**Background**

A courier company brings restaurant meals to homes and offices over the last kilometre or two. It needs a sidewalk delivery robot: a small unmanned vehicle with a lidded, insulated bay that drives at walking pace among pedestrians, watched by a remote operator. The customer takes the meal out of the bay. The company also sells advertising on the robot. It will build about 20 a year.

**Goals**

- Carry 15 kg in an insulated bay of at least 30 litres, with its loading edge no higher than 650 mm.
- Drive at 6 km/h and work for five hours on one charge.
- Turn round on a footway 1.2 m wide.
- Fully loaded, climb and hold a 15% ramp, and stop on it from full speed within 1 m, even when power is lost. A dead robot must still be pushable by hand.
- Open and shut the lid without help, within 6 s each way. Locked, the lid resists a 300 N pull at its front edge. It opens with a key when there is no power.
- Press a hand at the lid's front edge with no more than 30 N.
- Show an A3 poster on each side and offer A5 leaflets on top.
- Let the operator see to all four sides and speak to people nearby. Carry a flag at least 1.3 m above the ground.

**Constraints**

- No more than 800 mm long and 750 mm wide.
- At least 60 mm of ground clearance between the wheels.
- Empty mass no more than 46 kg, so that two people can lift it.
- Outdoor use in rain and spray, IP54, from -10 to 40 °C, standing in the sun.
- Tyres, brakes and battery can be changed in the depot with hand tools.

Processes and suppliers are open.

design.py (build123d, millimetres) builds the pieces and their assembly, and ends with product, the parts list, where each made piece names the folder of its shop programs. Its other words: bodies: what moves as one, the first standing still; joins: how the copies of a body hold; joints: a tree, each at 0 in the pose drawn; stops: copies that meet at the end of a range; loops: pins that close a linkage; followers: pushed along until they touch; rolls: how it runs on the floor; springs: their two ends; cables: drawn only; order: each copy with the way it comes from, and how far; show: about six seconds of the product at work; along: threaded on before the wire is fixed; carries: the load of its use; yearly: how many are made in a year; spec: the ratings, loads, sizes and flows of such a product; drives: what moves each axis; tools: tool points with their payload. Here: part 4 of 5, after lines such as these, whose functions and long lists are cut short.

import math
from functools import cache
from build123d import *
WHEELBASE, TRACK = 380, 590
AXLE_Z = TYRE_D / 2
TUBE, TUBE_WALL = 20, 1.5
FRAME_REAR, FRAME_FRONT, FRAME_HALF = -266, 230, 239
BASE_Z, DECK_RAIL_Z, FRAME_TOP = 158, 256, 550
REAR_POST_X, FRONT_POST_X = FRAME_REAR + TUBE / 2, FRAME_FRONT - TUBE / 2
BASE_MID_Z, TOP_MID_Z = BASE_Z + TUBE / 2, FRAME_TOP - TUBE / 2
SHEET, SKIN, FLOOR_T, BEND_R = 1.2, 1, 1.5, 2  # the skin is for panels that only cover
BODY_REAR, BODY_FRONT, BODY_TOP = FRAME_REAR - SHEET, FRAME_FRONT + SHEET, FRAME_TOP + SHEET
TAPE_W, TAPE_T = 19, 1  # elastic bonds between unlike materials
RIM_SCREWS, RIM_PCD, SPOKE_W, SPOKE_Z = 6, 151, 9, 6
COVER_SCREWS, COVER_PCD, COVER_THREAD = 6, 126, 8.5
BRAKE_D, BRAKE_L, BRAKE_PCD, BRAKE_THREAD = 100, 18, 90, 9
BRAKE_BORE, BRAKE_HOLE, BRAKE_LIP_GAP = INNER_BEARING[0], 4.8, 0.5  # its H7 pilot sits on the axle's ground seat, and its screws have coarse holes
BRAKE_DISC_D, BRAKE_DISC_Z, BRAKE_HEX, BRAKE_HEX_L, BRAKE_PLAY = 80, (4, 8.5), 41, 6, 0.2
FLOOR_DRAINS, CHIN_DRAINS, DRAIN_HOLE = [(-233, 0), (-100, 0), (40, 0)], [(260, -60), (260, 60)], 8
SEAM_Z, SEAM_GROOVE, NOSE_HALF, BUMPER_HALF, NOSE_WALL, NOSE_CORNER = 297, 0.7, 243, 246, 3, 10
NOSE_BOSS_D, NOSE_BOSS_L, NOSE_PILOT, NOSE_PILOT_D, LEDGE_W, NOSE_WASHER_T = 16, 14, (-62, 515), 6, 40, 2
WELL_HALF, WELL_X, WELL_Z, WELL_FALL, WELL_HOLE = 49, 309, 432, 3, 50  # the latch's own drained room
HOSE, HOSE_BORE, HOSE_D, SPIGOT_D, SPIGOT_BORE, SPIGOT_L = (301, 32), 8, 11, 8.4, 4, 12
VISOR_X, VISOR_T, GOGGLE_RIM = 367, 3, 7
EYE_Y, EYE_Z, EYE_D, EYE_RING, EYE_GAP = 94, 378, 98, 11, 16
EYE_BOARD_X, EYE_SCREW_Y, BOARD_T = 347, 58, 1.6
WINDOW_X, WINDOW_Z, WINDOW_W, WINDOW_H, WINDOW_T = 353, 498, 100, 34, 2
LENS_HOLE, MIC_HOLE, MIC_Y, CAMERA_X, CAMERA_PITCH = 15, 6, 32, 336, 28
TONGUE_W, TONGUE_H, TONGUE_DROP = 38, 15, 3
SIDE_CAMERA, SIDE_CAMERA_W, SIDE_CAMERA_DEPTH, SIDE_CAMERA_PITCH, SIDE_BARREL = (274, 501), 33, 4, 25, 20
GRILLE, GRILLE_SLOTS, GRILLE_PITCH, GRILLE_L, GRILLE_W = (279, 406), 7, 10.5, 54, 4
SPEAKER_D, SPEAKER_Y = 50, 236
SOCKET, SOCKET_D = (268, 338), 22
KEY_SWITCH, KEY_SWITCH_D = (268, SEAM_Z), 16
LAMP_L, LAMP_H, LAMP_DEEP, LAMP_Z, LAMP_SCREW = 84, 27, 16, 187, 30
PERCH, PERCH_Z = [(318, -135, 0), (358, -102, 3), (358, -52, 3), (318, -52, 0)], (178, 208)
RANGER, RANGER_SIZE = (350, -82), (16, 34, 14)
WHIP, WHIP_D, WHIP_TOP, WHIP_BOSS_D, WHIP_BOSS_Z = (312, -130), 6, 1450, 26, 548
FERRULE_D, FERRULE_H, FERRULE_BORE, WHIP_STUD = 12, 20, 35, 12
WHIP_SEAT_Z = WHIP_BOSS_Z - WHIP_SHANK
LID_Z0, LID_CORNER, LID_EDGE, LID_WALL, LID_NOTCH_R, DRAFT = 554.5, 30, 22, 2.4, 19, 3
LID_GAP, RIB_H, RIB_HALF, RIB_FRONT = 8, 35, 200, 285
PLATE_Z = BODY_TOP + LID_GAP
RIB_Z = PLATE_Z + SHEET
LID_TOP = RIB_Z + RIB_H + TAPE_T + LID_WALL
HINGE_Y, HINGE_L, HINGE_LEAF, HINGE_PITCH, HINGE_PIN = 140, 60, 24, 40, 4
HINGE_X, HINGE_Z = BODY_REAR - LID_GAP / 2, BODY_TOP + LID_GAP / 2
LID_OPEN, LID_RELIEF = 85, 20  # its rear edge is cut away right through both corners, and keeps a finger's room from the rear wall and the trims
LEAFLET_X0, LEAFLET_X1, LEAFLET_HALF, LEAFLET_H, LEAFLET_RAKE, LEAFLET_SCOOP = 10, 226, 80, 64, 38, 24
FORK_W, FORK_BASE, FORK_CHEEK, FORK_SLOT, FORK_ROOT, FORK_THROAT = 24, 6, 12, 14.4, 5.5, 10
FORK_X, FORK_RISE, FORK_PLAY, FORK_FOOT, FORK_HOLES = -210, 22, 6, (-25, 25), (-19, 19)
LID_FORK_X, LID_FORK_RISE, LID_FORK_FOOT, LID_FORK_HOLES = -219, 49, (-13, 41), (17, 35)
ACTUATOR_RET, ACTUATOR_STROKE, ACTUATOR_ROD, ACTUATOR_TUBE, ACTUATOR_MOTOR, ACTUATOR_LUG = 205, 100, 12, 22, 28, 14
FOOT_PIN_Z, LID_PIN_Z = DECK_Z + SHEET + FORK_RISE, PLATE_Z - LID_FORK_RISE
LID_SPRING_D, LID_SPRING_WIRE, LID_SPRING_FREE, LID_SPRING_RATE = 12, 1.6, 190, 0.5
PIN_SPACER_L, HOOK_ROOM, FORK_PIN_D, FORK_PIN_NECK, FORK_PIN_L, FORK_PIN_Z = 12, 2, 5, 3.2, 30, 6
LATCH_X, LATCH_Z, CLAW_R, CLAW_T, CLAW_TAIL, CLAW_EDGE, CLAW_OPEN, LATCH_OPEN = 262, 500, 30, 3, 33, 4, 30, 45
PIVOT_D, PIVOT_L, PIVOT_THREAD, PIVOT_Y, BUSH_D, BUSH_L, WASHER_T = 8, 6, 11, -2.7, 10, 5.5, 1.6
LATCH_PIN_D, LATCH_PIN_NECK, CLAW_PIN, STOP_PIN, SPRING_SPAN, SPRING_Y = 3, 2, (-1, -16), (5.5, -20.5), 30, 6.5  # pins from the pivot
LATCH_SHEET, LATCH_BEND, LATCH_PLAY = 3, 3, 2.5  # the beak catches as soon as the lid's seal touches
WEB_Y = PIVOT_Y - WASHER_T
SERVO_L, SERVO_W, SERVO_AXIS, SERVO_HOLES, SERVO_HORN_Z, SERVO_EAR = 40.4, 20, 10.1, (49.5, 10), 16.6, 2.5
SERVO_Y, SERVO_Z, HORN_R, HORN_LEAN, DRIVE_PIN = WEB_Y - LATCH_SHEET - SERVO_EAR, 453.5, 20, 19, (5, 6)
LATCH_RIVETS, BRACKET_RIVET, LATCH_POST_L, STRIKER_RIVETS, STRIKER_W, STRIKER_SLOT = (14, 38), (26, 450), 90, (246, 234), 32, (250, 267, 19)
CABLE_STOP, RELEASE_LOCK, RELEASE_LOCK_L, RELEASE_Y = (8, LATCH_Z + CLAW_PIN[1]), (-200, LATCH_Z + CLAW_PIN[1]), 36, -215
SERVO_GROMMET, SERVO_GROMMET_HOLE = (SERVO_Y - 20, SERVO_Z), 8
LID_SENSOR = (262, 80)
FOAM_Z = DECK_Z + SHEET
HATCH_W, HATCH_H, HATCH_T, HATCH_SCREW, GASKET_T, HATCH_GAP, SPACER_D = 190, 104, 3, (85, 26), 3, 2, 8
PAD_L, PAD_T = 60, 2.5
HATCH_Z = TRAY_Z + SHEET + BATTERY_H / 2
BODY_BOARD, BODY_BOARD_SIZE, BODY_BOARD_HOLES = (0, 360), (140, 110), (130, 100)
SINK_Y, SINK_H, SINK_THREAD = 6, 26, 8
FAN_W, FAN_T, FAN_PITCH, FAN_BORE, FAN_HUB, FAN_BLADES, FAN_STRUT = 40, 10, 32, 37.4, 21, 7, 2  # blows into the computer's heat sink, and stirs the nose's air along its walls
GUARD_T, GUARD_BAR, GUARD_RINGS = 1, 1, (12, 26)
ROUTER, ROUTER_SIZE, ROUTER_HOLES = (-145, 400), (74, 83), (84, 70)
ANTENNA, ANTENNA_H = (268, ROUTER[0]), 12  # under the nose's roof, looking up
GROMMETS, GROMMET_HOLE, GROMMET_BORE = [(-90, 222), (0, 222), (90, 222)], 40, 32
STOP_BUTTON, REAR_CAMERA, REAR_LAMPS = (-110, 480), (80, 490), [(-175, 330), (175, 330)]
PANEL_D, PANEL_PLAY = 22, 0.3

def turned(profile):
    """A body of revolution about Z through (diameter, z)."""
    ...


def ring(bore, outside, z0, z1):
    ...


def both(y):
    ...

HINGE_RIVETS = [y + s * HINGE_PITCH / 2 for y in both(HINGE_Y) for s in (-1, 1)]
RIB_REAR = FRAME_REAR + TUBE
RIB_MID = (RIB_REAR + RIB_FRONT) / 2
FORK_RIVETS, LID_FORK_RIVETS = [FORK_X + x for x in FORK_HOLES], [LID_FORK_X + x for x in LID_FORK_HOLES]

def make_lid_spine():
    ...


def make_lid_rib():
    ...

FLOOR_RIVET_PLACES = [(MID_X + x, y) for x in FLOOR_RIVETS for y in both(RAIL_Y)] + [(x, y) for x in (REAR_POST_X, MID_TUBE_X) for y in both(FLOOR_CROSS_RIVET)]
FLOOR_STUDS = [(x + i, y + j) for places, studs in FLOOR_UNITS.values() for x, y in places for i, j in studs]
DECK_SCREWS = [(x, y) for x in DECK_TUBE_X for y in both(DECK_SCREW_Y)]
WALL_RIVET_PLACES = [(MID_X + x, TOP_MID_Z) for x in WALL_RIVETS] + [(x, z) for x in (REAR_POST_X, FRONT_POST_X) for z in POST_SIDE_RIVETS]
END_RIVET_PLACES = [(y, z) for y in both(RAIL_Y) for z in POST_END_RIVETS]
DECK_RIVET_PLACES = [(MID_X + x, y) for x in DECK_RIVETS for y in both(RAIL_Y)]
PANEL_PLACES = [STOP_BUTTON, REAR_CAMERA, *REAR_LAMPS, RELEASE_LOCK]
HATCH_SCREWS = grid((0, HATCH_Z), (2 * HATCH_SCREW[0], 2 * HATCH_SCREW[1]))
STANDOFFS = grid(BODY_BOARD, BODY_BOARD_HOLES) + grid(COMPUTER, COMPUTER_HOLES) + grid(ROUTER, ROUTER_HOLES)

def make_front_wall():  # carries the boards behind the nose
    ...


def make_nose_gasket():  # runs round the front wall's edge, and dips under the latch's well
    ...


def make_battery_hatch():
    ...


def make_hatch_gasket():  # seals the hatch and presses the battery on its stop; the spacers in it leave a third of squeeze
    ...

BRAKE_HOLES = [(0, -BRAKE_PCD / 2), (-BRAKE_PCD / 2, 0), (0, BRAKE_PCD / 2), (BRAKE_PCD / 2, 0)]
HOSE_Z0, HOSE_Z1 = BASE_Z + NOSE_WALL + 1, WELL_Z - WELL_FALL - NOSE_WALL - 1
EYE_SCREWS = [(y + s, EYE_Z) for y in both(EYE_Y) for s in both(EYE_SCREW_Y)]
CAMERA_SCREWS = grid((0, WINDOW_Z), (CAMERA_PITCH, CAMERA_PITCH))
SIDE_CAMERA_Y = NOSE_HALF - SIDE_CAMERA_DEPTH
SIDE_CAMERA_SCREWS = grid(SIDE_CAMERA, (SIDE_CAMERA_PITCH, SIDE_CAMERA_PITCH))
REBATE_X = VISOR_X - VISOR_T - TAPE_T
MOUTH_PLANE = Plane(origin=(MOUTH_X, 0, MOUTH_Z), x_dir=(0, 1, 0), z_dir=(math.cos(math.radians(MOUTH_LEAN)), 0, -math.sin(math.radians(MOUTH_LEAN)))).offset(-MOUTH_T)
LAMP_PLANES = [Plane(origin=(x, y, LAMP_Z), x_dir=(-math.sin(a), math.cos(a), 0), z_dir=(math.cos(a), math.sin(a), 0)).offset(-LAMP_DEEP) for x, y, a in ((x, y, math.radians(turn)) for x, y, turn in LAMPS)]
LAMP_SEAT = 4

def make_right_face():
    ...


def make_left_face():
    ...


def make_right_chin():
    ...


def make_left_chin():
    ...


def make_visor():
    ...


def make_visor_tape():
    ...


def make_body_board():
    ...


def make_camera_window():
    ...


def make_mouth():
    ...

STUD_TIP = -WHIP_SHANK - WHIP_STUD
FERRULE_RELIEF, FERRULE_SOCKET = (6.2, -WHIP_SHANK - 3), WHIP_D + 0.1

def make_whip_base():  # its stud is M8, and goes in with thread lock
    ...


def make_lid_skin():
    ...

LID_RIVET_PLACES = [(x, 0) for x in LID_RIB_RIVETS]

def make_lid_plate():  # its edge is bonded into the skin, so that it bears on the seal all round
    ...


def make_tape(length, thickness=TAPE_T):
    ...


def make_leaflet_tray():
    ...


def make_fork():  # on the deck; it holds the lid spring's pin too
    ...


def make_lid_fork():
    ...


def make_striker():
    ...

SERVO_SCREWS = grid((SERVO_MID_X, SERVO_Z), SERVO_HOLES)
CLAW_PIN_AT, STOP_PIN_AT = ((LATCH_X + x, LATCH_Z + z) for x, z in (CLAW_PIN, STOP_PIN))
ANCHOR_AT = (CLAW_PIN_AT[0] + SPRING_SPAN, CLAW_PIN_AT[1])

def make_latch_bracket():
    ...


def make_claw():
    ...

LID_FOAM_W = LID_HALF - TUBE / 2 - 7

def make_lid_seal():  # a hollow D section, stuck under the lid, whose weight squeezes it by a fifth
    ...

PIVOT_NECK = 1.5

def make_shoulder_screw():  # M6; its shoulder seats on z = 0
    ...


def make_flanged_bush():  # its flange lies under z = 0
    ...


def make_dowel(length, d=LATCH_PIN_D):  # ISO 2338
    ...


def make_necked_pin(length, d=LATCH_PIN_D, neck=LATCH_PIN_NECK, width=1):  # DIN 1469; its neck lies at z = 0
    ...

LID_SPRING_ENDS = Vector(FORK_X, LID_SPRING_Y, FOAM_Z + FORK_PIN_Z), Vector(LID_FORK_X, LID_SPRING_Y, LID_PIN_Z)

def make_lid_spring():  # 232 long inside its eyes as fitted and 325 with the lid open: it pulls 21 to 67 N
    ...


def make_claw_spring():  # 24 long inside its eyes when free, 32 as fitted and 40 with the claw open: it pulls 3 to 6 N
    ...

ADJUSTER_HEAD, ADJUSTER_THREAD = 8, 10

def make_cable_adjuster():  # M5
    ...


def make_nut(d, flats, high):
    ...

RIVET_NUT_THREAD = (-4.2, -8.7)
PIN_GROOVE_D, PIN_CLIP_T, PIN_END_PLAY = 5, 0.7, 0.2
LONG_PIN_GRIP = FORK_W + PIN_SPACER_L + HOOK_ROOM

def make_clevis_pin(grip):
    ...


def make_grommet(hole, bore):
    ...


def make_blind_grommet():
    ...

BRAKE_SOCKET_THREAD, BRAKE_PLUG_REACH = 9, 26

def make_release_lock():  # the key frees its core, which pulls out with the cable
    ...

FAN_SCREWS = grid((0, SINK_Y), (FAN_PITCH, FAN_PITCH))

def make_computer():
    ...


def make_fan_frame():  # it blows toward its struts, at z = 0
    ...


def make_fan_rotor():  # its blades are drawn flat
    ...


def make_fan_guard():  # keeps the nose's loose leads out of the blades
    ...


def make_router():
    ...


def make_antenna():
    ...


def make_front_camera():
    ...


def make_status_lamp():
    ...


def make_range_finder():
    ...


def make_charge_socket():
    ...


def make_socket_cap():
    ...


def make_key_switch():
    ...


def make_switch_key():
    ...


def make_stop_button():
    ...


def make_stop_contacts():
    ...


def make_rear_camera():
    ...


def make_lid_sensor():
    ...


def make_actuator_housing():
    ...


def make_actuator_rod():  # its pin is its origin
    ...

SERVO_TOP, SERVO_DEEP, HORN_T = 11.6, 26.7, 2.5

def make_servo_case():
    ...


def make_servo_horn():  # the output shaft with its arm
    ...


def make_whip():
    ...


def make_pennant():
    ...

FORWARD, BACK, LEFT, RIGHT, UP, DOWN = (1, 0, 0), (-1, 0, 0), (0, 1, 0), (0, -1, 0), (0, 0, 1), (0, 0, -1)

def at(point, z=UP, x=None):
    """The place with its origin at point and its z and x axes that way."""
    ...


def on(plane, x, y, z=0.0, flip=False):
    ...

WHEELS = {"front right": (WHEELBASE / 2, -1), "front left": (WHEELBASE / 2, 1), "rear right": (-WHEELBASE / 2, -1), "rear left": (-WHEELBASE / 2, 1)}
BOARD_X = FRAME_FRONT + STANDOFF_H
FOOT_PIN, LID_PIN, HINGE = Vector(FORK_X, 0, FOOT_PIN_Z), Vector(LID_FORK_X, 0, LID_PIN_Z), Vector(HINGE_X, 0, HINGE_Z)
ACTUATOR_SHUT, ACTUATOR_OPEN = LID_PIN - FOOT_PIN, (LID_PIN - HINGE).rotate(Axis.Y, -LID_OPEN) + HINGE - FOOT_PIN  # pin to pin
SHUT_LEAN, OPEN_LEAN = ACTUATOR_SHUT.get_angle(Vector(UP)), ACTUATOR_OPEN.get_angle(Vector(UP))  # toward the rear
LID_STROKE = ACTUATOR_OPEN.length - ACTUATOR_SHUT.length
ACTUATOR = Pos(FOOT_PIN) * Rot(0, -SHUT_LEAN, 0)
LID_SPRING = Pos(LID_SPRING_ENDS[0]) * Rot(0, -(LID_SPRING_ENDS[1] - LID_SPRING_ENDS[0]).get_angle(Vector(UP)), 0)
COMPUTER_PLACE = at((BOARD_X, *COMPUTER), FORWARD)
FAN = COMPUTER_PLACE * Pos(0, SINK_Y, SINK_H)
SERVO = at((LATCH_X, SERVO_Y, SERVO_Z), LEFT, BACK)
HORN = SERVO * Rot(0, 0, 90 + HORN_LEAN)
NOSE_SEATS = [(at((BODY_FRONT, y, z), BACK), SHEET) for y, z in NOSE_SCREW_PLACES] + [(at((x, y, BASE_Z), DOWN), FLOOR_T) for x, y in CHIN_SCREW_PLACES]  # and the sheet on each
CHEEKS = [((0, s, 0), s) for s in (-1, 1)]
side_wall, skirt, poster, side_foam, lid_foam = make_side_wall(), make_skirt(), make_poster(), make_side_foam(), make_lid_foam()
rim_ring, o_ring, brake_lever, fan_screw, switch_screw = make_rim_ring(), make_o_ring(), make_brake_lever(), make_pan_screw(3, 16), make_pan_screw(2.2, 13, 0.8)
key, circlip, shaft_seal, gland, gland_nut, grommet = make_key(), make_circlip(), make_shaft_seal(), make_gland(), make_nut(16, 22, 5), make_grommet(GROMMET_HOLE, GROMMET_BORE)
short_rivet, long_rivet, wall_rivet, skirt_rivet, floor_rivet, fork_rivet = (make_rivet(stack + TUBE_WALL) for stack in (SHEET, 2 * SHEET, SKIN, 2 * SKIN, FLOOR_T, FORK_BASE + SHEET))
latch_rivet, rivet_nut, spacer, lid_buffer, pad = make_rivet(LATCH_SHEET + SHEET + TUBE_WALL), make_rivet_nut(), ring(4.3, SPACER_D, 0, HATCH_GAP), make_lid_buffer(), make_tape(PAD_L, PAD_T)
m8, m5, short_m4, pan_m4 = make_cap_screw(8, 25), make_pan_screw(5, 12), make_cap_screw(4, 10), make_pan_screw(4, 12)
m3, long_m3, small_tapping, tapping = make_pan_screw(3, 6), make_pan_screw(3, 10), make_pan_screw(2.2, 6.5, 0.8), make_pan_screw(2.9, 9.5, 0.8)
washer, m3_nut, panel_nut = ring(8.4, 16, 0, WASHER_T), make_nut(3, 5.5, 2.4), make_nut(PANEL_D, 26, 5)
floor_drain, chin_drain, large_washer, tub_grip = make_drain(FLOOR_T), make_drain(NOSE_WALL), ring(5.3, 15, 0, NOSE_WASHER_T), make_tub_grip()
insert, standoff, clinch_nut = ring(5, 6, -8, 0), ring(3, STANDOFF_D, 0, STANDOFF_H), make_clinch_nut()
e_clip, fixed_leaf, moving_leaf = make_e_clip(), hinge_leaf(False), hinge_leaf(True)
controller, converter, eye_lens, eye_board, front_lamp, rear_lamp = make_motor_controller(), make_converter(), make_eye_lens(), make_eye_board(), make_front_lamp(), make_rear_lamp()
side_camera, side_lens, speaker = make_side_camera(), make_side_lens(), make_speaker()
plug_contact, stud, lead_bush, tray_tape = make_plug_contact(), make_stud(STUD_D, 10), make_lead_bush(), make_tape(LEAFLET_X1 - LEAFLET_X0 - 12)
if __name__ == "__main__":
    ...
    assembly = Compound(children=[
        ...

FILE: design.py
        at((BODY_REAR, 0, HATCH_Z), BACK) * make_hatch_gasket(),  # Hatch gasket-1
        at((BODY_REAR - HATCH_GAP, 0, HATCH_Z), BACK) * make_battery_hatch(),  # Battery hatch-1
        *[at((BODY_REAR, y, z), BACK) * spacer for y, z in HATCH_SCREWS],  # Hatch spacer
        *[at((BODY_REAR - HATCH_GAP - HATCH_T, y, z), BACK) * pan_m4 for y, z in HATCH_SCREWS],  # Hatch screw with thread lock
        at((BODY_REAR, *STOP_BUTTON), BACK) * make_stop_button(),  # Emergency stop button-1
        at((BODY_REAR, *STOP_BUTTON), BACK) * make_stop_contacts(),  # Stop contacts-1
        at((BODY_REAR, *REAR_CAMERA), BACK) * make_rear_camera(),  # Rear camera-1
        *[at((BODY_REAR, y, z), BACK) * rear_lamp for y, z in REAR_LAMPS],  # Rear lamp
        at((BODY_REAR, *RELEASE_LOCK), BACK) * make_release_lock(),  # Release lock-1
        *[at((FRAME_REAR, y, z), FORWARD) * panel_nut for y, z in PANEL_PLACES],  # Panel nut

        at((FRAME_FRONT, 0, 0), FORWARD) * make_front_wall(),  # Front wall-1
        *[at((BODY_FRONT, y, z), FORWARD) * short_rivet for y, z in END_RIVET_PLACES],  # Front rivet
        *[at((FRAME_FRONT, y, z), FORWARD) * grommet for y, z in GROMMETS],  # Grommet
        at((FRAME_FRONT, *SERVO_GROMMET), FORWARD) * make_grommet(SERVO_GROMMET_HOLE, 4),  # Servo grommet-1
        at((BODY_FRONT, 0, 0), FORWARD) * make_nose_gasket(),  # Nose gasket-1
        *[at((FRAME_FRONT, y, z), FORWARD) * standoff for y, z in STANDOFFS],  # Standoff
        at((BOARD_X, *BODY_BOARD), FORWARD) * make_body_board(),  # Body board-1
        COMPUTER_PLACE * make_computer(),  # Computer-1
        FAN * make_fan_frame(),  # Fan-1
        FAN * make_fan_rotor(),  # Fan rotor-1
        FAN * Pos(0, 0, FAN_T) * make_fan_guard(),  # Fan guard-1
        *[COMPUTER_PLACE * Pos(x, y, SINK_H + FAN_T + GUARD_T) * fan_screw for x, y in FAN_SCREWS],  # Fan screw with thread lock
        at((BOARD_X, *ROUTER), FORWARD) * make_router(),  # Router-1
        *[at((BOARD_X + BOARD_T, y, z), FORWARD) * m3 for y, z in STANDOFFS],  # Board screw with thread lock
        at((BODY_FRONT, 0, 0), FORWARD) * make_latch_bracket(),  # Latch bracket-1
        *[at((BODY_FRONT + LATCH_SHEET, y, TOP_MID_Z), FORWARD) * latch_rivet for y in LATCH_RIVETS],  # Latch rivet
        at((BODY_FRONT + LATCH_SHEET, *BRACKET_RIVET), FORWARD) * latch_rivet,  # Bracket rivet-1
        SERVO * make_servo_case(),  # Latch servo-1
        HORN * make_servo_horn(),  # Servo horn-1
        *[at((x, SERVO_Y, z), RIGHT) * long_m3 for x, z in SERVO_SCREWS],  # Servo screw with thread lock
        *[at((x, WEB_Y, z), LEFT, UP) * m3_nut for x, z in SERVO_SCREWS],  # Servo nut
        HORN * Pos(HORN_R, 0, SERVO_HORN_Z - HORN_T) * ring(3, DRIVE_PIN[0], -DRIVE_PIN[1], 0),  # Drive pin-1
        HORN * Pos(HORN_R, 0, SERVO_HORN_Z) * m3,  # Horn screw with thread lock-1
        at((LATCH_X, CLAW_T / 2, LATCH_Z), RIGHT) * make_claw(),  # Claw-1
        at((LATCH_X, -CLAW_T / 2, LATCH_Z), LEFT) * make_flanged_bush(),  # Claw bush-1
        at((LATCH_X, PIVOT_Y, LATCH_Z), LEFT) * make_shoulder_screw(),  # Claw screw with thread lock-1
        at((LATCH_X, WEB_Y, LATCH_Z), LEFT) * ring(6.4, 12, 0, WASHER_T),  # Claw washer-1
        at((LATCH_X, WEB_Y - LATCH_SHEET, LATCH_Z), RIGHT) * make_nut(6, 10, 5.2),  # Claw nut-1
        at((CLAW_PIN_AT[0], SPRING_Y, CLAW_PIN_AT[1]), LEFT) * make_necked_pin(10),  # Claw pin-1
        at((ANCHOR_AT[0], SPRING_Y, ANCHOR_AT[1]), LEFT) * make_necked_pin(16),  # Anchor pin-1
        at((STOP_PIN_AT[0], WEB_Y - LATCH_SHEET, STOP_PIN_AT[1]), LEFT) * make_dowel(10),  # Stop pin-1
        at((CLAW_PIN_AT[0], SPRING_Y, CLAW_PIN_AT[1]), FORWARD, UP) * make_claw_spring(),  # Claw spring-1
        at((BODY_FRONT, *CABLE_STOP), FORWARD) * make_cable_adjuster(),  # Cable adjuster-1
        at((BODY_FRONT + LATCH_SHEET, *CABLE_STOP), FORWARD) * make_nut(5, 8, 4.7),  # Adjuster nut with thread lock-1

        Location() * make_right_face(),  # Right face-1
        Location() * make_left_face(),  # Left face-1
        Location() * make_right_chin(),  # Right chin-1
        Location() * make_left_chin(),  # Left chin-1
        *[seat * insert for seat, _ in NOSE_SEATS],  # Nose insert
        *[seat * Pos(0, 0, sheet) * large_washer for seat, sheet in NOSE_SEATS],  # Nose washer
        *[seat * Pos(0, 0, sheet + NOSE_WASHER_T) * m5 for seat, sheet in NOSE_SEATS],  # Nose screw with thread lock
        at((WELL_X, 0, WINDOW_Z), FORWARD) * make_blind_grommet(),  # Well grommet-1
        Pos(*HOSE, 0) * ring(HOSE_BORE, HOSE_D, HOSE_Z0, HOSE_Z1),  # Drain hose-1
        *[Pos(x, y, BASE_Z) * chin_drain for x, y in CHIN_DRAINS],  # Chin drain
        at((REBATE_X, 0, 0), FORWARD) * make_visor_tape(),  # Visor tape-1
        at((VISOR_X - VISOR_T, 0, 0), FORWARD) * make_visor(),  # Visor-1
        *[at((VISOR_X - VISOR_T, y, EYE_Z), FORWARD) * eye_lens for y in both(EYE_Y)],  # Eye lens
        *[at((EYE_BOARD_X, y, EYE_Z), FORWARD) * eye_board for y in both(EYE_Y)],  # Eye board
        *[at((EYE_BOARD_X, y, z), BACK) * tapping for y, z in EYE_SCREWS],  # Eye screw
        at((WINDOW_X, 0, WINDOW_Z), FORWARD) * make_camera_window(),  # Camera window-1
        at((CAMERA_X, 0, WINDOW_Z), FORWARD) * make_front_camera(),  # Front camera-1
        *[at((CAMERA_X - BOARD_T, y, z), BACK) * small_tapping for y, z in CAMERA_SCREWS],  # Camera screw
        *[at((SIDE_CAMERA[0], s * SIDE_CAMERA_Y, SIDE_CAMERA[1]), out) * side_camera for out, s in CHEEKS],  # Side camera
        *[at((SIDE_CAMERA[0], s * SIDE_CAMERA_Y, SIDE_CAMERA[1]), out) * side_lens for out, s in CHEEKS],  # Side camera lens
        *[at((x, s * (SIDE_CAMERA_Y + 1.5), z), out) * small_tapping for out, s in CHEEKS for x, z in SIDE_CAMERA_SCREWS],  # Side camera screw
        *[at((GRILLE[0], s * SPEAKER_Y, GRILLE[1]), out) * speaker for out, s in CHEEKS],  # Loudspeaker
        MOUTH_PLANE.location * make_mouth(),  # Mouth-1
        on(MOUTH_PLANE, 0, -TONGUE_DROP) * make_status_lamp(),  # Status lamp-1
        *[seat.location * front_lamp for seat in LAMP_PLANES],  # Front lamp
        *[on(seat, y, 0, -LAMP_SEAT, True) * long_m3 for seat in LAMP_PLANES for y in both(LAMP_SCREW)],  # Lamp screw with thread lock
        Pos(*RANGER, PERCH_Z[1]) * make_range_finder(),  # Range finder-1
        at((SOCKET[0], -NOSE_HALF, SOCKET[1]), RIGHT) * make_charge_socket(),  # Charge socket-1
        at((SOCKET[0], -NOSE_HALF, SOCKET[1]), RIGHT) * make_socket_cap(),  # Socket cap-1
        at((SOCKET[0], NOSE_WALL - NOSE_HALF, SOCKET[1]), LEFT) * panel_nut,  # Socket nut-1
        at((KEY_SWITCH[0], -NOSE_HALF, SEAM_Z), RIGHT) * make_key_switch(),  # Key switch-1
        at((KEY_SWITCH[0], -NOSE_HALF, SEAM_Z), RIGHT) * make_switch_key(),  # Switch key-1
        at((KEY_SWITCH[0], NOSE_WALL - NOSE_HALF, SEAM_Z), LEFT) * make_nut(KEY_SWITCH_D, 19, 3),  # Switch nut-1
        at((*ANTENNA, BODY_TOP - NOSE_WALL), DOWN) * make_antenna(),  # Antenna-1
        Pos(*LID_SENSOR, BODY_TOP - NOSE_WALL) * make_lid_sensor(),  # Lid sensor-1
        Pos(*WHIP, WHIP_SEAT_Z) * ring(8, 9, -WHIP_STUD, 0),  # Whip insert-1
        Pos(*WHIP, WHIP_BOSS_Z) * make_whip_base(),  # Whip base-1
        Pos(*WHIP, WHIP_BOSS_Z + FERRULE_H - FERRULE_BORE) * make_whip(),  # Whip-1
        Pos(*WHIP, WHIP_TOP - 5) * make_pennant(),  # Pennant-1

        Pos(0, 0, LID_Z0) * make_lid_skin(),  # Lid skin-1
        Pos(0, 0, PLATE_Z) * make_lid_plate(),  # Lid plate-1
        at((0, 0, PLATE_Z), DOWN) * make_lid_seal(),  # Lid seal-1
        Pos(RIB_MID, 0, RIB_Z + RIB_H / 2) * make_lid_spine(),  # Lid spine-1
        at((REAR_POST_X, 0, RIB_Z + RIB_H / 2), UP, LEFT) * make_lid_rib(),  # Lid rib-1
        *[Pos(0, y, RIB_Z) * lid_foam for y in both((LID_FOAM_W + TUBE) / 2 + 1)],  # Lid foam
        *[at((x, y, PLATE_Z), DOWN) * short_rivet for x, y in LID_RIVET_PLACES],  # Lid rivet
        Pos(RIB_MID, 0, RIB_Z + RIB_H) * make_tape(RIB_FRONT - RIB_REAR),  # Spine tape-1
        at((REAR_POST_X, 0, RIB_Z + RIB_H), UP, LEFT) * make_tape(2 * RIB_HALF),  # Rib tape-1
        *[Pos((LEAFLET_X0 + LEAFLET_X1) / 2, y, LID_TOP) * tray_tape for y in both(LEAFLET_HALF - 14)],  # Tray tape
        Pos(0, 0, LID_TOP + TAPE_T) * make_leaflet_tray(),  # Leaflet tray-1
        at((0, 0, PLATE_Z), DOWN) * make_striker(),  # Striker-1
        *[at((x, 0, PLATE_Z - LATCH_SHEET), DOWN) * latch_rivet for x in STRIKER_RIVETS],  # Striker rivet
        Pos(*LID_SENSOR, PLATE_Z - 3) * turned([(0, 0), (10, 0), (10, 3), (0, 3)]),  # Lid magnet-1
        *[at((HINGE_X, y, HINGE_Z), FORWARD, DOWN) * fixed_leaf for y in both(HINGE_Y)],  # Fixed hinge leaf
        *[Pos(HINGE_X, y, HINGE_Z) * moving_leaf for y in both(HINGE_Y)],  # Moving hinge leaf
        *[at((BODY_REAR - SHEET, y, TOP_MID_Z), BACK) * long_rivet for y in HINGE_RIVETS],  # Hinge rivet
        *[at((REAR_POST_X, y, PLATE_Z - SHEET), DOWN) * long_rivet for y in HINGE_RIVETS],  # Leaf rivet
        Pos(FORK_X, 0, FOAM_Z) * make_fork(),  # Fork-1
        at((LID_FORK_X, 0, PLATE_Z), DOWN) * make_lid_fork(),  # Lid fork-1
        *[place * fork_rivet for x, lid_x in zip(FORK_RIVETS, LID_FORK_RIVETS) for place in (Pos(x, 0, FOAM_Z + FORK_BASE), at((lid_x, 0, PLATE_Z - FORK_BASE), DOWN))],  # Fork rivet
        ACTUATOR * make_actuator_housing(),  # Lid actuator-1
        ACTUATOR * Pos(0, 0, ACTUATOR_SHUT.length) * make_actuator_rod(),  # Actuator rod-1
        at((FORK_X, -FORK_W / 2, FOOT_PIN_Z), RIGHT) * make_clevis_pin(FORK_W),  # Clevis pin-1
        at((LID_FORK_X, FORK_W / 2 - LONG_PIN_GRIP, LID_PIN_Z), RIGHT) * make_clevis_pin(LONG_PIN_GRIP),  # Long clevis pin-1
        at((LID_FORK_X, -FORK_W / 2, LID_PIN_Z), RIGHT) * ring(6.4, 10, 0, PIN_SPACER_L),  # Pin spacer-1
        *[at((pin.X, FORK_W / 2 + PIN_END_PLAY, pin.Z), LEFT) * e_clip for pin in (FOOT_PIN, LID_PIN)],  # E-clip
        at(LID_SPRING_ENDS[0], RIGHT) * make_necked_pin(FORK_PIN_L, FORK_PIN_D, FORK_PIN_NECK, HOOK_ROOM),  # Fork pin-1
        LID_SPRING * make_lid_spring(),  # Lid spring-1
    ])


def copies(name, count=1, first=1):
    return [f"{name}-{k}" for k in range(first, first + count)]


def made(material, finish, *names):
    return {name: {"folder": name.lower().replace(" ", "_"), "material": material, "finish": finish} for name in names}


def bought(what, *names):
    return {name: {"bought": what, **({"finish": "stainless steel"} if what.startswith(("ISO", "TAPPING", "DIN")) else {})} for name in names}


def unit(what, material, finish, grams, *threads):
    return {"bought": what, "material": material, "finish": finish, "grams": grams, **({"threads": list(threads)} if threads else {})}


def thread(male, d, pitch, z0, z1, x=0, y=0):
    return {"male": male, "d": d, "pitch": pitch, "from": [x, y, z0], "to": [x, y, z1]}


def rivets(size, *names):  # ISO 15973
    return {name: unit(f"blind rivet {size}, dome, closed end, aluminium", "aluminium AlMg3.5", "aluminium", 0.7) | {"set": True} for name in names}


def steel_rivets(size, *names):  # ISO 16585
    return {name: unit(f"blind rivet {size}, dome, closed end, stainless", "stainless steel 304", "stainless steel", 1.7) | {"set": True} for name in names}


TYRE_UNIT = "airless tyre 10 x 2.70-6.5, rubber, with a flat-free foam core for a split rim"
MOTOR_UNIT = "frameless outer-rotor brushless motor 105 x 30, 36 V 350 W, 27 slots, 30 poles, three Hall sensors as encoder"
ACTUATOR_UNIT = f"electric linear actuator 12 V, 300 N, 25 mm/s, stroke {ACTUATOR_STROKE}, self-locking, with an overload clutch that slips both ways at 400 N, end stops for 2 kN, end switches and potentiometer, IP65"
SERVO_UNIT = "hobby servo standard 55 g, metal gears, 1 N m, with potentiometer and aluminium arm, waterproof, IP67"
BRAKE_UNIT = f"spring-applied brake 6 N m, 12 V 10 W, flat, enclosed, {BRAKE_D} x {BRAKE_L}, hexagon bore {BRAKE_HEX}, pilot bore {BRAKE_BORE} H7, latching hand release, sheathed lead, IP54"
FAN_UNIT = "axial fan 40 x 40 x 10, 5 V, 11 m3/h"
SWITCH_UNIT = "sealed subminiature microswitch with long lever and two leads, 20 x 10, gold contacts, 30 V 0.1 A, 3 mm overtravel, IP67"
HINGE_UNIT = "stainless butt hinge 60 x 48 x 1.2, swaged"
STOP_UNIT = "emergency stop button, mushroom 40 on a 22 mm body, two NC contacts, IP65"
SIDE_CAMERA_UNIT = "flush USB camera 32 x 32, 5 V, IP67"
SOCKET_UNIT = "charging socket M22, 42 V 5 A, with sealing cap, IP65"
KEY_UNIT = "key switch 16 mm, 48 V 5 A, with its key, IP65"
PLUG_UNIT = "blind-mate battery plug 60 V 70 A with charge pins"
FLAG_UNIT = "safety flag, 6 mm glass-fibre whip with pennant"

PIECES = {
    **made("aluminium 6063-T6", "aluminium", "Base rail", "Top rail", "Deck rail", "Rear post", "Front post", "Base tube", "Deck tube", "Actuator beam", "Hinge tube", "Latch tube", "Latch post", "Bay tube", "Axle beam", "Lid spine", "Lid rib"),
    **made("aluminium 6063-T6", "#cfc8bc anodised aluminium", "Top trim", "Right hand trim", "Left hand trim", "Sill trim"),
    **made("aluminium 5052-H32", "aluminium", "Floor", "Deck", "Deck cover", "Front wall", "Battery tray", "Latch bracket", "Brake plate"),
    **made("aluminium 5052-H32", "white paint", "Side wall", "Skirt", "Rear wall", "Battery hatch", "Rim", "Leaflet tray"),
    **made("aluminium 6061-T6", "aluminium", "Axle block", "Clamp plate", "Fork", "Lid fork"),
    **made("aluminium 6061-T6", "black anodised aluminium", "Hub", "Rim ring"),
    **made("aluminium 6061-T6", "#77797b anodised aluminium", "Motor cover"),
    **made("stainless steel 420", "stainless steel", "Axle"),
    **made("stainless steel 304", "stainless steel", "Claw", "Striker"),
    **made("stainless steel 303", "stainless steel", "Whip base"),
    **made("PA12", "white paint", "Right face", "Left face", "Right chin", "Left chin", "Wheel cap"),
    **made("PA12", "light grey plastic", "Drip kerb", "Tub grip"),
    **made("resin", "#a9d8f0 plastic", "Eye lens"),
    **made("acrylic", "#26343c plastic", "Visor", "Mouth"),
    **made("acrylic", "clear", "Camera window"),
    **made("ASA", "#1168c8 plastic", "Lid skin"),
    **made("PET", "#26262a plastic", "Poster"),
    **made("ABS", "light grey plastic", "Tub", "Lid plate"),
    **made("foam", "dark grey foam", "Lid foam", "Floor foam", "Side foam", "End foam", "Rear foam", "Hatch gasket", "Nose gasket", "Tub gasket", "Visor tape"),
    **made("FR4", "green", "Body board", "Eye board"),
    **rivets("4 x 8, grip 0.5 to 3.5", "Tray rivet", "Deck rivet", "Rim rivet", "Wall rivet", "Rear rivet", "Front rivet", "Lid rivet", "Floor rivet"),
    **rivets("4 x 9.5, grip 3.5 to 5", "Skirt rivet"),
    **steel_rivets("4 x 10, grip 3 to 5", "Hinge rivet", "Leaf rivet"),
    **steel_rivets("4 x 12, grip 5 to 6.5", "Latch rivet", "Bracket rivet", "Striker rivet"),
    **steel_rivets("4 x 16, grip 8 to 11", "Fork rivet"),
    "Rivet nut": unit("blind rivet nut M4, flat head, sheet 0.5-3, steel", "zinc steel", "zinc steel", 1.4, thread(False, 4, 0.7, *RIVET_NUT_THREAD)) | {"set": True},
    "Hatch spacer": unit("round spacer M4 x 2, bore 4.3, outside 8, aluminium", "aluminium", "aluminium", 0.2),
    **bought("ISO4762 M8x25", "Block screw with thread lock", "Clamp screw with thread lock"), **bought("ISO7089 M8", "Block washer"),
    **bought("ISO7045 M5x12", "Nose screw with thread lock"), **bought("INSERT M5x8", "Nose insert"), **bought("INSERT M8x12", "Whip insert"),
    **bought("ISO4762 M4x10", "Cover screw with thread lock"), **bought("ORING 115x1.5", "Cover O-ring"), **bought("STUD M4x12", "Floor stud"), **bought("ISO10511 M4", "Floor nut"),
    **bought("ISO7045 M4x12", "Hatch screw with thread lock", "Deck screw with thread lock"), **bought("CLINCH M4", "Clinch nut"), **bought("STANDOFF M3x8", "Standoff"),
    **bought("ISO7045 M3x6", "Board screw with thread lock", "Horn screw with thread lock"),
    **bought("ISO4762 M4x12", "Brake screw with thread lock", "Rim screw with thread lock"), **bought("ISO10642 M5x16", "Plate screw with thread lock"),
    **bought("ISO7089 M6", "Claw washer"), **bought("ISO4032 M6", "Claw nut"), **bought("ISO4032 M5", "Adjuster nut with thread lock"), **bought("ISO2338 3x10", "Stop pin"),
    **bought("ISO7045 M3x10", "Servo screw with thread lock", "Lamp screw with thread lock"), **bought("STUD M3x10", "Plug stud"), **bought("ISO4032 M3", "Servo nut"), **bought("ISO10511 M3", "Plug nut"),
    **bought("TAPPING 2.2x6.5", "Camera screw", "Side camera screw"), **bought("TAPPING 2.9x9.5", "Eye screw"), **bought("TAPPING 2.2x13", "Switch screw"), **bought("ISO7045 M3x16", "Fan screw with thread lock"),
    **bought("BEARING 6202", "Hub bearing inner ring", "Hub bearing outer ring"), **bought("BEARING 6203", "Cover bearing inner ring", "Cover bearing outer ring"),
    **bought("DIN6799 5", "E-clip"), **bought("MAGNET 10x3", "Lid magnet"),
    "Clevis pin": unit("clevis pin 6 x 28 with groove, stainless", "stainless steel 304", "stainless steel", 7),
    "Long clevis pin": unit("clevis pin 6 x 42 with groove, stainless", "stainless steel 304", "stainless steel", 10),
    "Pin spacer": unit(f"round spacer M6 x {PIN_SPACER_L}, bore 6.4, outside 10, nylon", "pa6", "white plastic", 0.6),
    "Fork pin": unit(f"grooved pin with neck DIN 1469 {FORK_PIN_D} x {FORK_PIN_L}, stainless", "stainless steel 303", "stainless steel", 4.4),
    "Lid spring": unit(f"extension spring {LID_SPRING_WIRE} x {LID_SPRING_D}, free length {LID_SPRING_FREE}, {LID_SPRING_RATE} N/mm, with eyes, stainless", "stainless steel 304", "stainless steel", 54),
    "Foot switch": unit(SWITCH_UNIT, "pbt", "black plastic", 3),
    "Switch lever": unit(SWITCH_UNIT, "stainless steel 301", "stainless steel", 0.3),
    "Nose washer": unit("thick washer DIN7349 M5, 15 x 2, stainless", "stainless steel 304", "stainless steel", 2.4),
    "Claw screw with thread lock": unit(f"shoulder screw {PIVOT_D} x {PIVOT_L}, M6, stainless", "stainless steel 304", "stainless steel", 10, thread(True, 6, 1, -PIVOT_NECK, -PIVOT_THREAD)),
    "Claw bush": unit("plastic plain bush with a flange, bore 8, outside 10, 5.5 long", "filled pa6 with solid lubricant", "dark grey plastic", 0.4),
    **{name: unit(f"grooved pin with neck DIN 1469 3 x {length}, stainless", "stainless steel 303", "stainless steel", grams) for name, length, grams in (("Claw pin", 10, 0.5), ("Anchor pin", 16, 0.9))},
    "Claw spring": unit("extension spring 0.6 x 6, free length 24, 0.3 N/mm, with eyes, stainless", "stainless steel 304", "stainless steel", 1),
    "Drive pin": unit("round threaded spacer M3 x 6, outside 5, stainless", "stainless steel 303", "stainless steel", 0.6, thread(False, 3, 0.5, 0, -DRIVE_PIN[1])),
    "Release lock": unit("emergency release lock M22 with two keys and 1 m of Bowden cable, IP65", "zinc", "chrome", 90, thread(True, PANEL_D, 1.5, 0, -24)),
    "Cable adjuster": unit("Bowden cable adjuster M5 x 10", "stainless steel 303", "stainless steel", 3, thread(True, 5, 0.8, 0, ADJUSTER_THREAD)),
    "Brake": unit(BRAKE_UNIT, "mild steel S235", "black paint", 660, *(thread(False, 4, 0.7, 0, BRAKE_THREAD, x, y) for x, y in BRAKE_HOLES)),
    "Brake disc": unit(BRAKE_UNIT, "aluminium disc with linings", "black", 45),
    "Brake lever": unit(BRAKE_UNIT, "mild steel S235", "zinc steel", 9),
    "Brake socket": unit("panel socket M12, A-coded, 4 A, M16 x 1.5, with O-ring, IP67", "brass", "nickel", 16, thread(True, 16, 1.5, 0, -BRAKE_SOCKET_THREAD), thread(True, 12, 1, 4, 16)),
    "Brake plug": unit("angled plug M12, A-coded, 4 A, with coupling nut, IP67", "TPU and brass", "black plastic", 12, thread(False, 12, 1, 6, 16)),
    "Stator key": unit("parallel key DIN6885 A 6 x 6 x 14, steel C45", "steel C45", "bright steel", 3.6),
    "Circlip": {**unit("shaft circlip DIN 471 20 x 1.2, groove 19 x 1.3", "spring steel", "blackened spring steel", 1.3), "flexible": True},
    "Shaft seal": unit("rotary shaft seal 17 x 30 x 7, type A, nbr", "rubber NBR", "black rubber", 5),
    "Stator": unit(MOTOR_UNIT, "electrical steel", "dark grey steel", 780),
    "Winding": unit(MOTOR_UNIT, "copper", "copper", 320),
    "Magnet ring": unit(MOTOR_UNIT, "steel and neodymium", "nickel", 460),
    "Tyre": unit(TYRE_UNIT, "rubber", "#2c2c2c rubber", 620),
    "Tyre core": unit(TYRE_UNIT, "polyurethane foam", "dark grey foam", 430),
    "Cable gland": unit("nylon cable gland M16 x 1.5, drawn tight on a 7 mm lead, IP68", "pa6", "black plastic", 6.4, thread(True, 16, 1.5, 0, -8)),
    **{name: unit("gland locknut M16 x 1.5, nylon", "pa6", "black plastic", 1.3, thread(False, 16, 1.5, 0, 5)) for name in ("Gland nut", "Brake socket nut")},
    "Lid seal": unit("self-adhesive hollow D seal 9 x 10, soft EPDM sponge, 14 N/m at a fifth, 1.9 m", "rubber EPDM", "black rubber", 45),
    "Lid buffer": unit("self-adhesive rubber strip 8 x 8 x 40, EPDM", "rubber EPDM", "black rubber", 3),
    "Battery pad": unit(f"self-adhesive foam strip {TAPE_W} x {PAD_T} with a slip film", "foam", "black foam", 0.4),
    "Motor plug": unit("moulded hub motor plug, keyed, 3 x 30 A and 6 signal pins, IP66", "TPU rubber", "black rubber", 7),
    "Motor socket": unit("moulded hub motor socket, keyed, 3 x 30 A and 6 signal pins, IP66", "TPU rubber", "black rubber", 8),
    **{name: unit(f"snap-in labyrinth drain for an {DRAIN_HOLE} mm hole, {panel} mm panel, EPDM, IP54", "rubber EPDM", "black rubber", 0.6) for name, panel in (("Floor drain", FLOOR_T), ("Chin drain", NOSE_WALL))},
    "Drain hose": unit(f"silicone hose {HOSE_BORE} x {HOSE_D}", "silicone", "grey rubber", 14),
    "Well grommet": unit(f"blind grommet for a {WELL_HOLE} mm hole, {NOSE_WALL} mm panel, EPDM", "rubber EPDM", "black rubber", 8),
    "Servo grommet": unit(f"membrane grommet for an {SERVO_GROMMET_HOLE} mm hole, 1.2 mm panel, EPDM, IP67", "rubber EPDM", "black rubber", 0.7),
    "Grommet": unit("rubber grommet for a 40 mm hole, 40 x 32, 1.2 mm panel", "rubber", "black rubber", 5),
    "Battery": unit("lithium-ion battery 36 V 24.5 Ah, 882 Wh, 10S7P of 3.5 Ah cells for 10 A each, with protection board (BMS), thermistor and thermal fuse, recessed handle", "ABS", "#2b3f66 plastic", 3900),
    "Battery plug": unit(PLUG_UNIT, "pa6", "yellow plastic", 16),
    "Plug contact": unit(PLUG_UNIT, "brass", "gold", 9),
    "Lead bush": unit("silicone cable bush for an 8 mm hole", "silicone", "black rubber", 0.2),
    **{name: unit(f"double-sided acrylic foam tape {TAPE_W} x {TAPE_T}", "foam", "grey foam", grams) for name, grams in (("Spine tape", 8), ("Rib tape", 6), ("Tray tape", 3))},
    "Fuse holder": unit("fuse holder with a 58 V 70 A main fuse and a 58 V 5 A fused tap", "pa6", "black plastic", 45),
    "Charge fuse": unit("fuse holder with a 58 V 7.5 A fuse and a 100 V 10 A ideal blocking diode", "pa6", "black plastic", 35),
    "Contactor": unit("DC contactor 48 V 80 A with precharge, coil 12 V 0.3 A", "pa6", "black plastic", 150),
    "Minus bar": unit("bus bar 100 A, four studs", "brass and pa6", "brass", 45),
    "Motor controller": unit("two-channel brushless motor controller 36 V, 2 x 30 A phase current, field-oriented, CAN, regenerative brake, potted, IP65", "aluminium", "black anodised aluminium", 330),
    "Converter 12 V": unit("DC-DC converter 36 V to 12 V 8 A, potted", "aluminium", "aluminium", 110),
    "Converter 5 V": unit("DC-DC converter 36 V to 5 V 5 A, potted", "aluminium", "aluminium", 110),
    "Computer": unit("single-board computer with inertial unit, audio amplifier and heat sink, 5 V 15 W", "FR4 and aluminium", "black", 170, *(thread(False, 3, 0.5, SINK_H, SINK_H - SINK_THREAD, x, y) for x, y in FAN_SCREWS)),
    "Fan": unit(FAN_UNIT, "pbt, glass-filled", "black plastic", 9.9),
    "Fan guard": unit("finger guard for a 40 mm fan", "zinc steel", "zinc steel", 5),
    "Fan rotor": unit(FAN_UNIT, "pbt, glass-filled, on a steel ring magnet", "dark grey plastic", 6.8),
    "Router": unit("LTE and WLAN router with satellite positioning, 12 V 5 W", "aluminium", "dark grey paint", 125),
    "Antenna": unit("LTE, WLAN and GNSS antenna with four leads, self-adhesive on its sky side", "ABS", "black plastic", 30),
    "Front camera": unit("USB board camera 34 x 34, M12 lens, 5 V", "FR4", "black", 14),
    "Side camera": unit(SIDE_CAMERA_UNIT, "ASA", "#e2dcd2 plastic", 12),
    "Side camera lens": unit(SIDE_CAMERA_UNIT, "glass", "#5a4028 plastic", 2),
    "Rear camera": unit("USB panel camera M22, 5 V, IP67", "aluminium", "black", 25, thread(True, PANEL_D, 1.5, 0, -22)),
    "Range finder": unit("time-of-flight range sensor 8 m, 5 V, serial, IP65, self-adhesive", "PC", "#2a2420 plastic", 8),
    "Lid sensor": unit("Hall-effect sensor 5 V, self-adhesive", "ABS", "black plastic", 3),
    "Loudspeaker": unit("small loudspeaker 50 x 16, 8 ohm, 1 W, waterproof cone", "zinc steel", "black", 37),
    "Front lamp": unit("LED running lamp 12 V 3 W, three lenses, IP67", "aluminium", "chrome", 45, *(thread(False, 3, 0.5, 0, 7.5, x) for x in both(LAMP_SCREW))),
    "Status lamp": unit("LED marker lamp 12 V 0.3 W, blue, IP67", "PC", "#a9d8f0 plastic", 4),
    "Rear lamp": unit("signal lamp 22 mm, LED, 12 V, red, IP65", "PC", "red plastic", 16, thread(True, PANEL_D, 1.5, 0, -14)),
    "Emergency stop button": unit(STOP_UNIT, "pa6", "red plastic", 28, thread(True, PANEL_D, 1.5, 0, -13)),
    "Stop contacts": unit(STOP_UNIT, "pa6", "grey plastic", 28),
    **{name: unit("panel nut M22 x 1.5", "pa6", "grey plastic", 4, thread(False, PANEL_D, 1.5, 0, 5)) for name in ("Panel nut", "Socket nut")},
    "Charge socket": unit(SOCKET_UNIT, "pa6", "light grey plastic", 14, thread(True, SOCKET_D, 1.5, 0, -18)),
    "Socket cap": unit(SOCKET_UNIT, "silicone", "#e6e8ea rubber", 6),
    "Key switch": unit(KEY_UNIT, "zinc", "chrome", 22, thread(True, KEY_SWITCH_D, 1, 0, -24)),
    "Switch key": unit(KEY_UNIT, "brass and ASA", "#efe4cc plastic", 6),
    "Switch nut": unit("panel nut M16 x 1", "brass", "nickel", 3, thread(False, KEY_SWITCH_D, 1, 0, 3)),
    "Whip": unit(FLAG_UNIT, "glass fibre", "black plastic", 48),
    "Pennant": unit(FLAG_UNIT, "fabric", "orange fabric", 4),
    "Fixed hinge leaf": unit(HINGE_UNIT, "stainless steel 304", "stainless steel", 28),
    "Moving hinge leaf": unit(HINGE_UNIT, "stainless steel 304", "stainless steel", 20),
    "Lid actuator": unit(ACTUATOR_UNIT, "aluminium", "aluminium", 330),
    "Actuator rod": unit(ACTUATOR_UNIT, "stainless steel", "chrome", 80),
    "Latch servo": unit(SERVO_UNIT, "pa6, glass-filled", "black plastic", 54),
    "Servo horn": unit(SERVO_UNIT, "aluminium", "aluminium", 4),
}
PIECES["Whip base"]["threads"] = [thread(True, 8, 1.25, FERRULE_RELIEF[1], STUD_TIP)]

# What moves, and what is joined

WHEEL_NAMES = [f"{name} wheel" for name in WHEELS]
WHEEL_COPIES = list(enumerate(WHEEL_NAMES, 1))
TURNS = ("Hub", "Magnet ring", "Motor cover", "Hub bearing outer ring", "Cover bearing outer ring", "Shaft seal", "Cover O-ring", "Rim ring", "Tyre", "Tyre core", "Wheel cap", "Brake disc")
NOSE_PRINTS = ["Right face-1", "Left face-1", "Right chin-1", "Left chin-1"]
NOSE_INSERTS = copies("Nose insert", len(NOSE_SEATS))
HINGE_LEAVES = copies("Moving hinge leaf", 2)


def cover_screws(k):
    return copies("Cover screw with thread lock", COVER_SCREWS, 1 + COVER_SCREWS * (k - 1))


def rim_screws(k):
    return copies("Rim screw with thread lock", RIM_SCREWS, 1 + RIM_SCREWS * (k - 1))


def joined(how, piece, *others):
    return [[other, piece, how] for other in others]


def nose_print(point):
    return NOSE_PRINTS[(point.Y > 0) + 2 * (point.Z < SEAM_Z)]


BODIES = {
    "chassis": ["Floor-1"],
    **{wheel: [f"{name}-{k}" for name in TURNS] + cover_screws(k) + rim_screws(k) for k, wheel in WHEEL_COPIES},
    "lid": ["Lid skin-1", "Lid plate-1", "Lid spine-1", "Lid rib-1", *copies("Lid foam", 2), *copies("Lid rivet", 2), "Spine tape-1", "Rib tape-1", *copies("Tray tape", 2), "Leaflet tray-1", "Striker-1", *copies("Striker rivet", 2), "Lid magnet-1",
            *HINGE_LEAVES, *copies("Leaf rivet", 4), "Lid seal-1", "Lid fork-1", "Fork rivet-2", "Fork rivet-4"],
    "actuator": ["Lid actuator-1"],
    "actuator rod": ["Actuator rod-1", "Long clevis pin-1", "Pin spacer-1", "E-clip-2"],
    "servo arm": ["Servo horn-1", "Drive pin-1", "Horn screw with thread lock-1"],
    "claw": ["Claw-1", "Claw bush-1", "Claw pin-1"],
}

# "glue" between a sheet and the frame is the adhesive sealant that it is riveted in; on foams, seals, buffers and sensors it is their own adhesive face
JOINS = [
    *[join for k in (1, 2) for join in (
        *joined("weld", f"Base rail-{k}", *copies("Axle beam", 2), *copies("Base tube", 2), f"Rear post-{k}", f"Front post-{k}"),
        *joined("weld", f"Deck rail-{k}", *copies("Deck tube", 2), "Actuator beam-1", f"Rear post-{k}", f"Front post-{k}"),
        *joined("weld", f"Top rail-{k}", "Hinge tube-1", "Latch tube-1", "Bay tube-1", f"Rear post-{k}", f"Front post-{k}"),
        *joined("glue", f"Side wall-{k}", *(f"{name}-{k}" for name in ("Top trim", "Right hand trim", "Left hand trim", "Sill trim", "Poster", "Side foam", "Base rail", "Top rail", "Rear post", "Front post"))),
        *joined("glue", f"Base rail-{k}", "Floor-1", "Rear wall-1", "Front wall-1"), *joined("glue", f"Top rail-{k}", "Rim-1", "Rear wall-1", "Front wall-1"),
        *joined("glue", f"Rear post-{k}", "Rear wall-1"), *joined("glue", f"Front post-{k}", "Front wall-1"),
        *joined("glue", f"Tray tape-{k}", "Lid skin-1", "Leaflet tray-1"), *joined("press", "Battery tray-1", f"Plug stud-{k}"),
        *joined("glue", "Lid plate-1", f"Lid foam-{k}"), *joined("glue", "Rim-1", f"Lid buffer-{k}"),
        *joined("glue", "Visor-1", f"Eye lens-{k}"), *joined("glue", "Tub-1", f"Tub grip-{k}"), *joined("snap", NOSE_PRINTS[k + 1], f"Chin drain-{k}"), *joined("snap", NOSE_PRINTS[k - 1], "Well grommet-1"),
        *joined("glue", NOSE_PRINTS[k - 1], f"Loudspeaker-{k}", "Visor tape-1", "Camera window-1"),
        *joined("glue", NOSE_PRINTS[k + 1], "Mouth-1", "Status lamp-1", NOSE_PRINTS[k - 1]))],
    *joined("snap", "Clevis pin-1", "E-clip-1"), *joined("snap", "Long clevis pin-1", "E-clip-2"), *joined("press", "Fork-1", "Fork pin-1"),
    *[join for k, _ in WHEEL_COPIES for join in (
        *joined("press", f"Hub-{k}", f"Hub bearing outer ring-{k}", f"Tyre-{k}", f"Tyre core-{k}"),  # the squeezed core holds the tyre's beads on the rim
        *joined("press", f"Motor cover-{k}", f"Cover bearing outer ring-{k}", f"Shaft seal-{k}"),
        *joined("press", f"Axle-{k}", f"Lead bush-{k}", f"Motor plug-{k}"), *joined("press", f"Motor plug-{k}", f"Motor socket-{k}"),
        *joined("snap", f"Axle-{k}", f"Circlip-{k}"), *joined("clamp", f"Axle-{k}", f"Clamp plate-{k}"),
        *joined("glue", f"Hub-{k}", f"Magnet ring-{k}", f"Wheel cap-{k}"))],
    *joined("glue", "Right face-1", "Left face-1", "Antenna-1"), *joined("glue", "Right chin-1", "Left chin-1", "Range finder-1"),
    *joined("glue", "Left face-1", "Lid sensor-1"), *joined("glue", "Whip base-1", "Whip-1"),
    *[[insert, nose_print(seat.position), "press"] for insert, (seat, _) in zip(NOSE_INSERTS, NOSE_SEATS)], *joined("press", "Right face-1", "Whip insert-1"),
    *joined("press", "Front wall-1", *copies("Standoff", len(STANDOFFS))), *joined("snap", "Front wall-1", *copies("Grommet", len(GROMMETS)), "Servo grommet-1"),
    *joined("snap", "Floor-1", *copies("Floor drain", len(FLOOR_DRAINS))), *joined("press", "Drain hose-1", "Left face-1", "Left chin-1"), *joined("glue", "Deck-1", "Drip kerb-1"),
    *joined("weld", "Latch tube-1", "Latch post-1"), *joined("press", "Claw-1", "Claw bush-1", "Claw pin-1"), *joined("press", "Latch bracket-1", "Anchor pin-1", "Stop pin-1"),
    *joined("press", "Rear wall-1", *copies("Clinch nut", len(HATCH_SCREWS))), *joined("glue", "Battery hatch-1", "Hatch gasket-1"),
    *joined("press", "Floor-1", *copies("Floor stud", len(FLOOR_STUDS))), *joined("glue", "Actuator beam-1", "Battery pad-1"), *joined("glue", "Deck tube-1", "Battery pad-2"),
    *joined("glue", "Deck cover-1", "Floor foam-1"), *joined("glue", "Front wall-1", "End foam-1", "Nose gasket-1", "Latch bracket-1"), *joined("glue", "Rim-1", "Tub gasket-1"), *joined("glue", "Lid plate-1", "Lid seal-1"), *joined("rests", "Floor foam-1", "Tub-1"),
    *joined("glue", "Floor-1", *copies("Axle beam", 2), *copies("Base tube", 2), "Front wall-1", "Rear wall-1", *copies("Side wall", 2)), *joined("glue", "Base tube-1", "Rear wall-1"), *joined("glue", "Hinge tube-1", "Rim-1", "Rear wall-1"), *joined("glue", "Latch tube-1", "Rim-1", "Front wall-1"), *joined("glue", "Bay tube-1", "Rim-1"),
    *joined("glue", "Visor tape-1", "Visor-1"),
    *joined("weld", "Lid rib-1", "Lid spine-1"), *joined("glue", "Spine tape-1", "Lid skin-1", "Lid spine-1"), *joined("glue", "Rib tape-1", "Lid skin-1", "Lid rib-1"), *joined("glue", "Lid plate-1", "Lid magnet-1", "Lid skin-1"),
]

# The key, the socket's cap, the release lock, the stop button, the fan's rotor and the levers of the brakes and the foot switch move inside their bought units, and have no joints here
JOINTS = [
    *[{"name": wheel, "type": "hinge", "on": "chassis", "moves": wheel, "at": [x, side * TRACK / 2, AXLE_Z], "axis": LEFT} for wheel, (x, side) in zip(WHEEL_NAMES, WHEELS.values())],
    {"name": "latch", "type": "hinge", "on": "chassis", "moves": "servo arm", "at": [LATCH_X, 0, SERVO_Z], "axis": RIGHT, "range": [0, LATCH_OPEN]},
    {"name": "claw", "type": "hinge", "on": "chassis", "moves": "claw", "at": [LATCH_X, 0, LATCH_Z], "axis": LEFT, "range": [0, CLAW_OPEN]},
    {"name": "lid", "type": "hinge", "on": "chassis", "moves": "lid", "at": [HINGE_X, 0, HINGE_Z], "axis": RIGHT, "range": [0, LID_OPEN], "after": {"latch": LATCH_OPEN}},
    # The actuator's two ranges are what the lid's range uses; its own stroke is 100
    {"name": "actuator eye", "type": "hinge", "on": "lid", "moves": "actuator rod", "at": tuple(LID_PIN), "axis": LEFT, "range": [-0.05, round(LID_OPEN + SHUT_LEAN - OPEN_LEAN + 0.1, 1)], "after": {"latch": LATCH_OPEN}},
    {"name": "actuator stroke", "type": "slide", "on": "actuator rod", "moves": "actuator", "at": tuple(LID_PIN), "axis": tuple(-ACTUATOR_SHUT.normalized()), "range": [-0.05, round(LID_STROKE + 0.1, 1)], "after": {"latch": LATCH_OPEN}},
]

DRIVES = [
    *[{"joint": wheel, "by": [f"Stator-{k}", f"Magnet ring-{k}"], "rated": 6.7, "peak": 15.9, "speed": 764, "brake": True} for k, wheel in WHEEL_COPIES],  # the controllers' limit, 6 km/h
    {"joint": "actuator stroke", "by": ["Lid actuator-1", "Actuator rod-1"], "rated": 300, "peak": 400, "speed": 25, "brake": True},  # the brake is its self-locking screw
    {"joint": "latch", "by": ["Latch servo-1", "Servo horn-1"], "rated": 0.33, "peak": 1, "speed": 300},
]


# Order of assembly

def put(names, way=None, travel=40):
    return {"put": [names] if isinstance(names, str) else names, **({"from": way, "travel": travel} if way else {})}


def built(name, way, travel, *steps):
    """Steps done on the bench, and the group put in."""
    return [{"group": name, "steps": list(steps)}, put("@" + name, way, travel)]


def wheel_steps(k, side):
    """The brake goes onto the wheel's hexagon on the bench, released; it is screwed to its plate last, when the axle has centred it."""
    out, inward, one = (0, side, 0), (0, -side, 0), lambda *names: [f"{name}-{k}" for name in names]
    return [
        put(one("Brake plate"), out, 20), put(copies("Plate screw with thread lock", 2, 2 * k - 1), out, 25),
        *built(f"wheel {k}", out, 120,
               put(one("Hub")), put(one("Hub bearing outer ring", "Hub bearing inner ring"), inward, 60), put(one("Magnet ring"), inward, 45),
               *built(f"stator {k}", inward, 70, put(one("Axle")), put(one("Stator key", "Lead bush"), UP, 20), put(one("Stator", "Winding"), out, 60), put(one("Circlip"), out, 30), put(one("Motor plug"), inward, 20)),
               *built(f"cover {k}", inward, 150, put(one("Motor cover")), put(one("Shaft seal"), out, 50), put(one("Cover bearing outer ring", "Cover bearing inner ring"), out, 40), put(one("Cover O-ring"), out, 15)),
               put(cover_screws(k), inward, 25), put(one("Tyre", "Tyre core"), inward, 180), put(one("Rim ring"), inward, 150), put(rim_screws(k), inward, 40), put(one("Wheel cap"), out, 30),
               put(one("Brake", "Brake disc", "Brake lever"), inward, 115)),
        put(one("Clamp plate"), DOWN), put(copies("Clamp screw with thread lock", 4, 4 * k - 3), DOWN, 30), put(copies("Brake screw with thread lock", 3, 3 * k - 2), inward, 20),
        put(one("Motor socket"), inward, 15), put(one("Brake plug"), DOWN, 20),
    ]


def side_steps(k, out):
    return [
        *built(f"side {k}", out, 40, put(f"Side wall-{k}"), put(f"Side foam-{k}", [-v for v in out])),
        put(copies("Wall rivet", len(WALL_RIVET_PLACES), 1 + len(WALL_RIVET_PLACES) * (k - 1)), out, 20), put(f"Skirt-{k}", out, 15), put(copies("Skirt rivet", 2, 2 * k - 1), out, 15),
        *[put(f"{name}-{k}", out, 15) for name in ("Sill trim", "Right hand trim", "Left hand trim", "Top trim", "Poster")],
    ]


def cheek_steps(k, out):
    return [put([f"Side camera-{k}", f"Side camera lens-{k}"], out, 30), put(copies("Side camera screw", 4, 4 * k - 3), out, 15), put(f"Loudspeaker-{k}", [-v for v in out], 20)]


ORDER = [
    put("Base rail-1"), put([*copies("Axle beam", 2), *copies("Base tube", 2)], LEFT), put("Base rail-2", LEFT), put([*copies("Rear post", 2), *copies("Front post", 2)], UP),
    put("Deck rail-1", RIGHT), put([*copies("Deck tube", 2), "Actuator beam-1"], UP), put("Deck rail-2", LEFT), put(copies("Top rail", 2), UP), put(["Hinge tube-1", "Latch tube-1", "Bay tube-1"], UP), put("Latch post-1", DOWN),
    put(copies("Rivet nut", len(DECK_SCREWS)), UP, 20), put(copies("Battery pad", 2), DOWN, 15),
    *built("floor", DOWN, 80,
           put("Floor-1"), put(copies("Floor stud", len(FLOOR_STUDS)), DOWN, 20), put(copies("Cable gland", 4), UP), put(copies("Gland nut", 4), DOWN, 15),
           put([*copies("Brake socket", 4), *copies("Floor drain", len(FLOOR_DRAINS))], DOWN, 20), put(copies("Brake socket nut", 4), UP, 15),
           put([*copies("Motor controller", 2), "Converter 12 V-1", "Converter 5 V-1", "Fuse holder-1", "Charge fuse-1", "Contactor-1", "Minus bar-1"], UP), put(copies("Floor nut", len(FLOOR_STUDS)), UP, 15)),
    put(copies("Floor rivet", len(FLOOR_RIVET_PLACES)), DOWN, 20),
    *built("tray", UP, 15, put("Battery tray-1"), put(copies("Plug stud", 2), BACK, 15), put(["Battery plug-1", *copies("Plug contact", 2)], FORWARD, 30), put(copies("Plug nut", 2), FORWARD, 15)),
    put(copies("Tray rivet", 4), UP, 20),
    put(copies("Axle block", 4), DOWN),
    *[{"put": copies(name, 8, first), "path": [[0, 0, 70], [shift, 0, 0], [0, 0, 400]]} for first, shift in ((1, -100), (9, 100)) for name in ("Block washer", "Block screw with thread lock")],
    {"put": ["Deck-1"], "path": [[0, 0, 5], [0, -500, 0]]}, put(copies("Deck rivet", len(DECK_RIVET_PLACES)), UP, 20),

    *built("fork", UP, 40, put("Fork-1"), put("Fork pin-1", RIGHT, 20)), put(["Fork rivet-1", "Fork rivet-3"], UP, 20),
    *built("kerb", UP, 40, put("Drip kerb-1"), put(["Foot switch-1", "Switch lever-1"], BACK, 15), put(copies("Switch screw", 2), BACK, 15)),
    {"put": ["Rear foam-1"], "path": [[40, 0, 0], [0, -500, 0]]}, put(["Lid actuator-1", "Actuator rod-1"], UP, 260), put("Clevis pin-1", RIGHT), put("E-clip-1", BACK, 15),
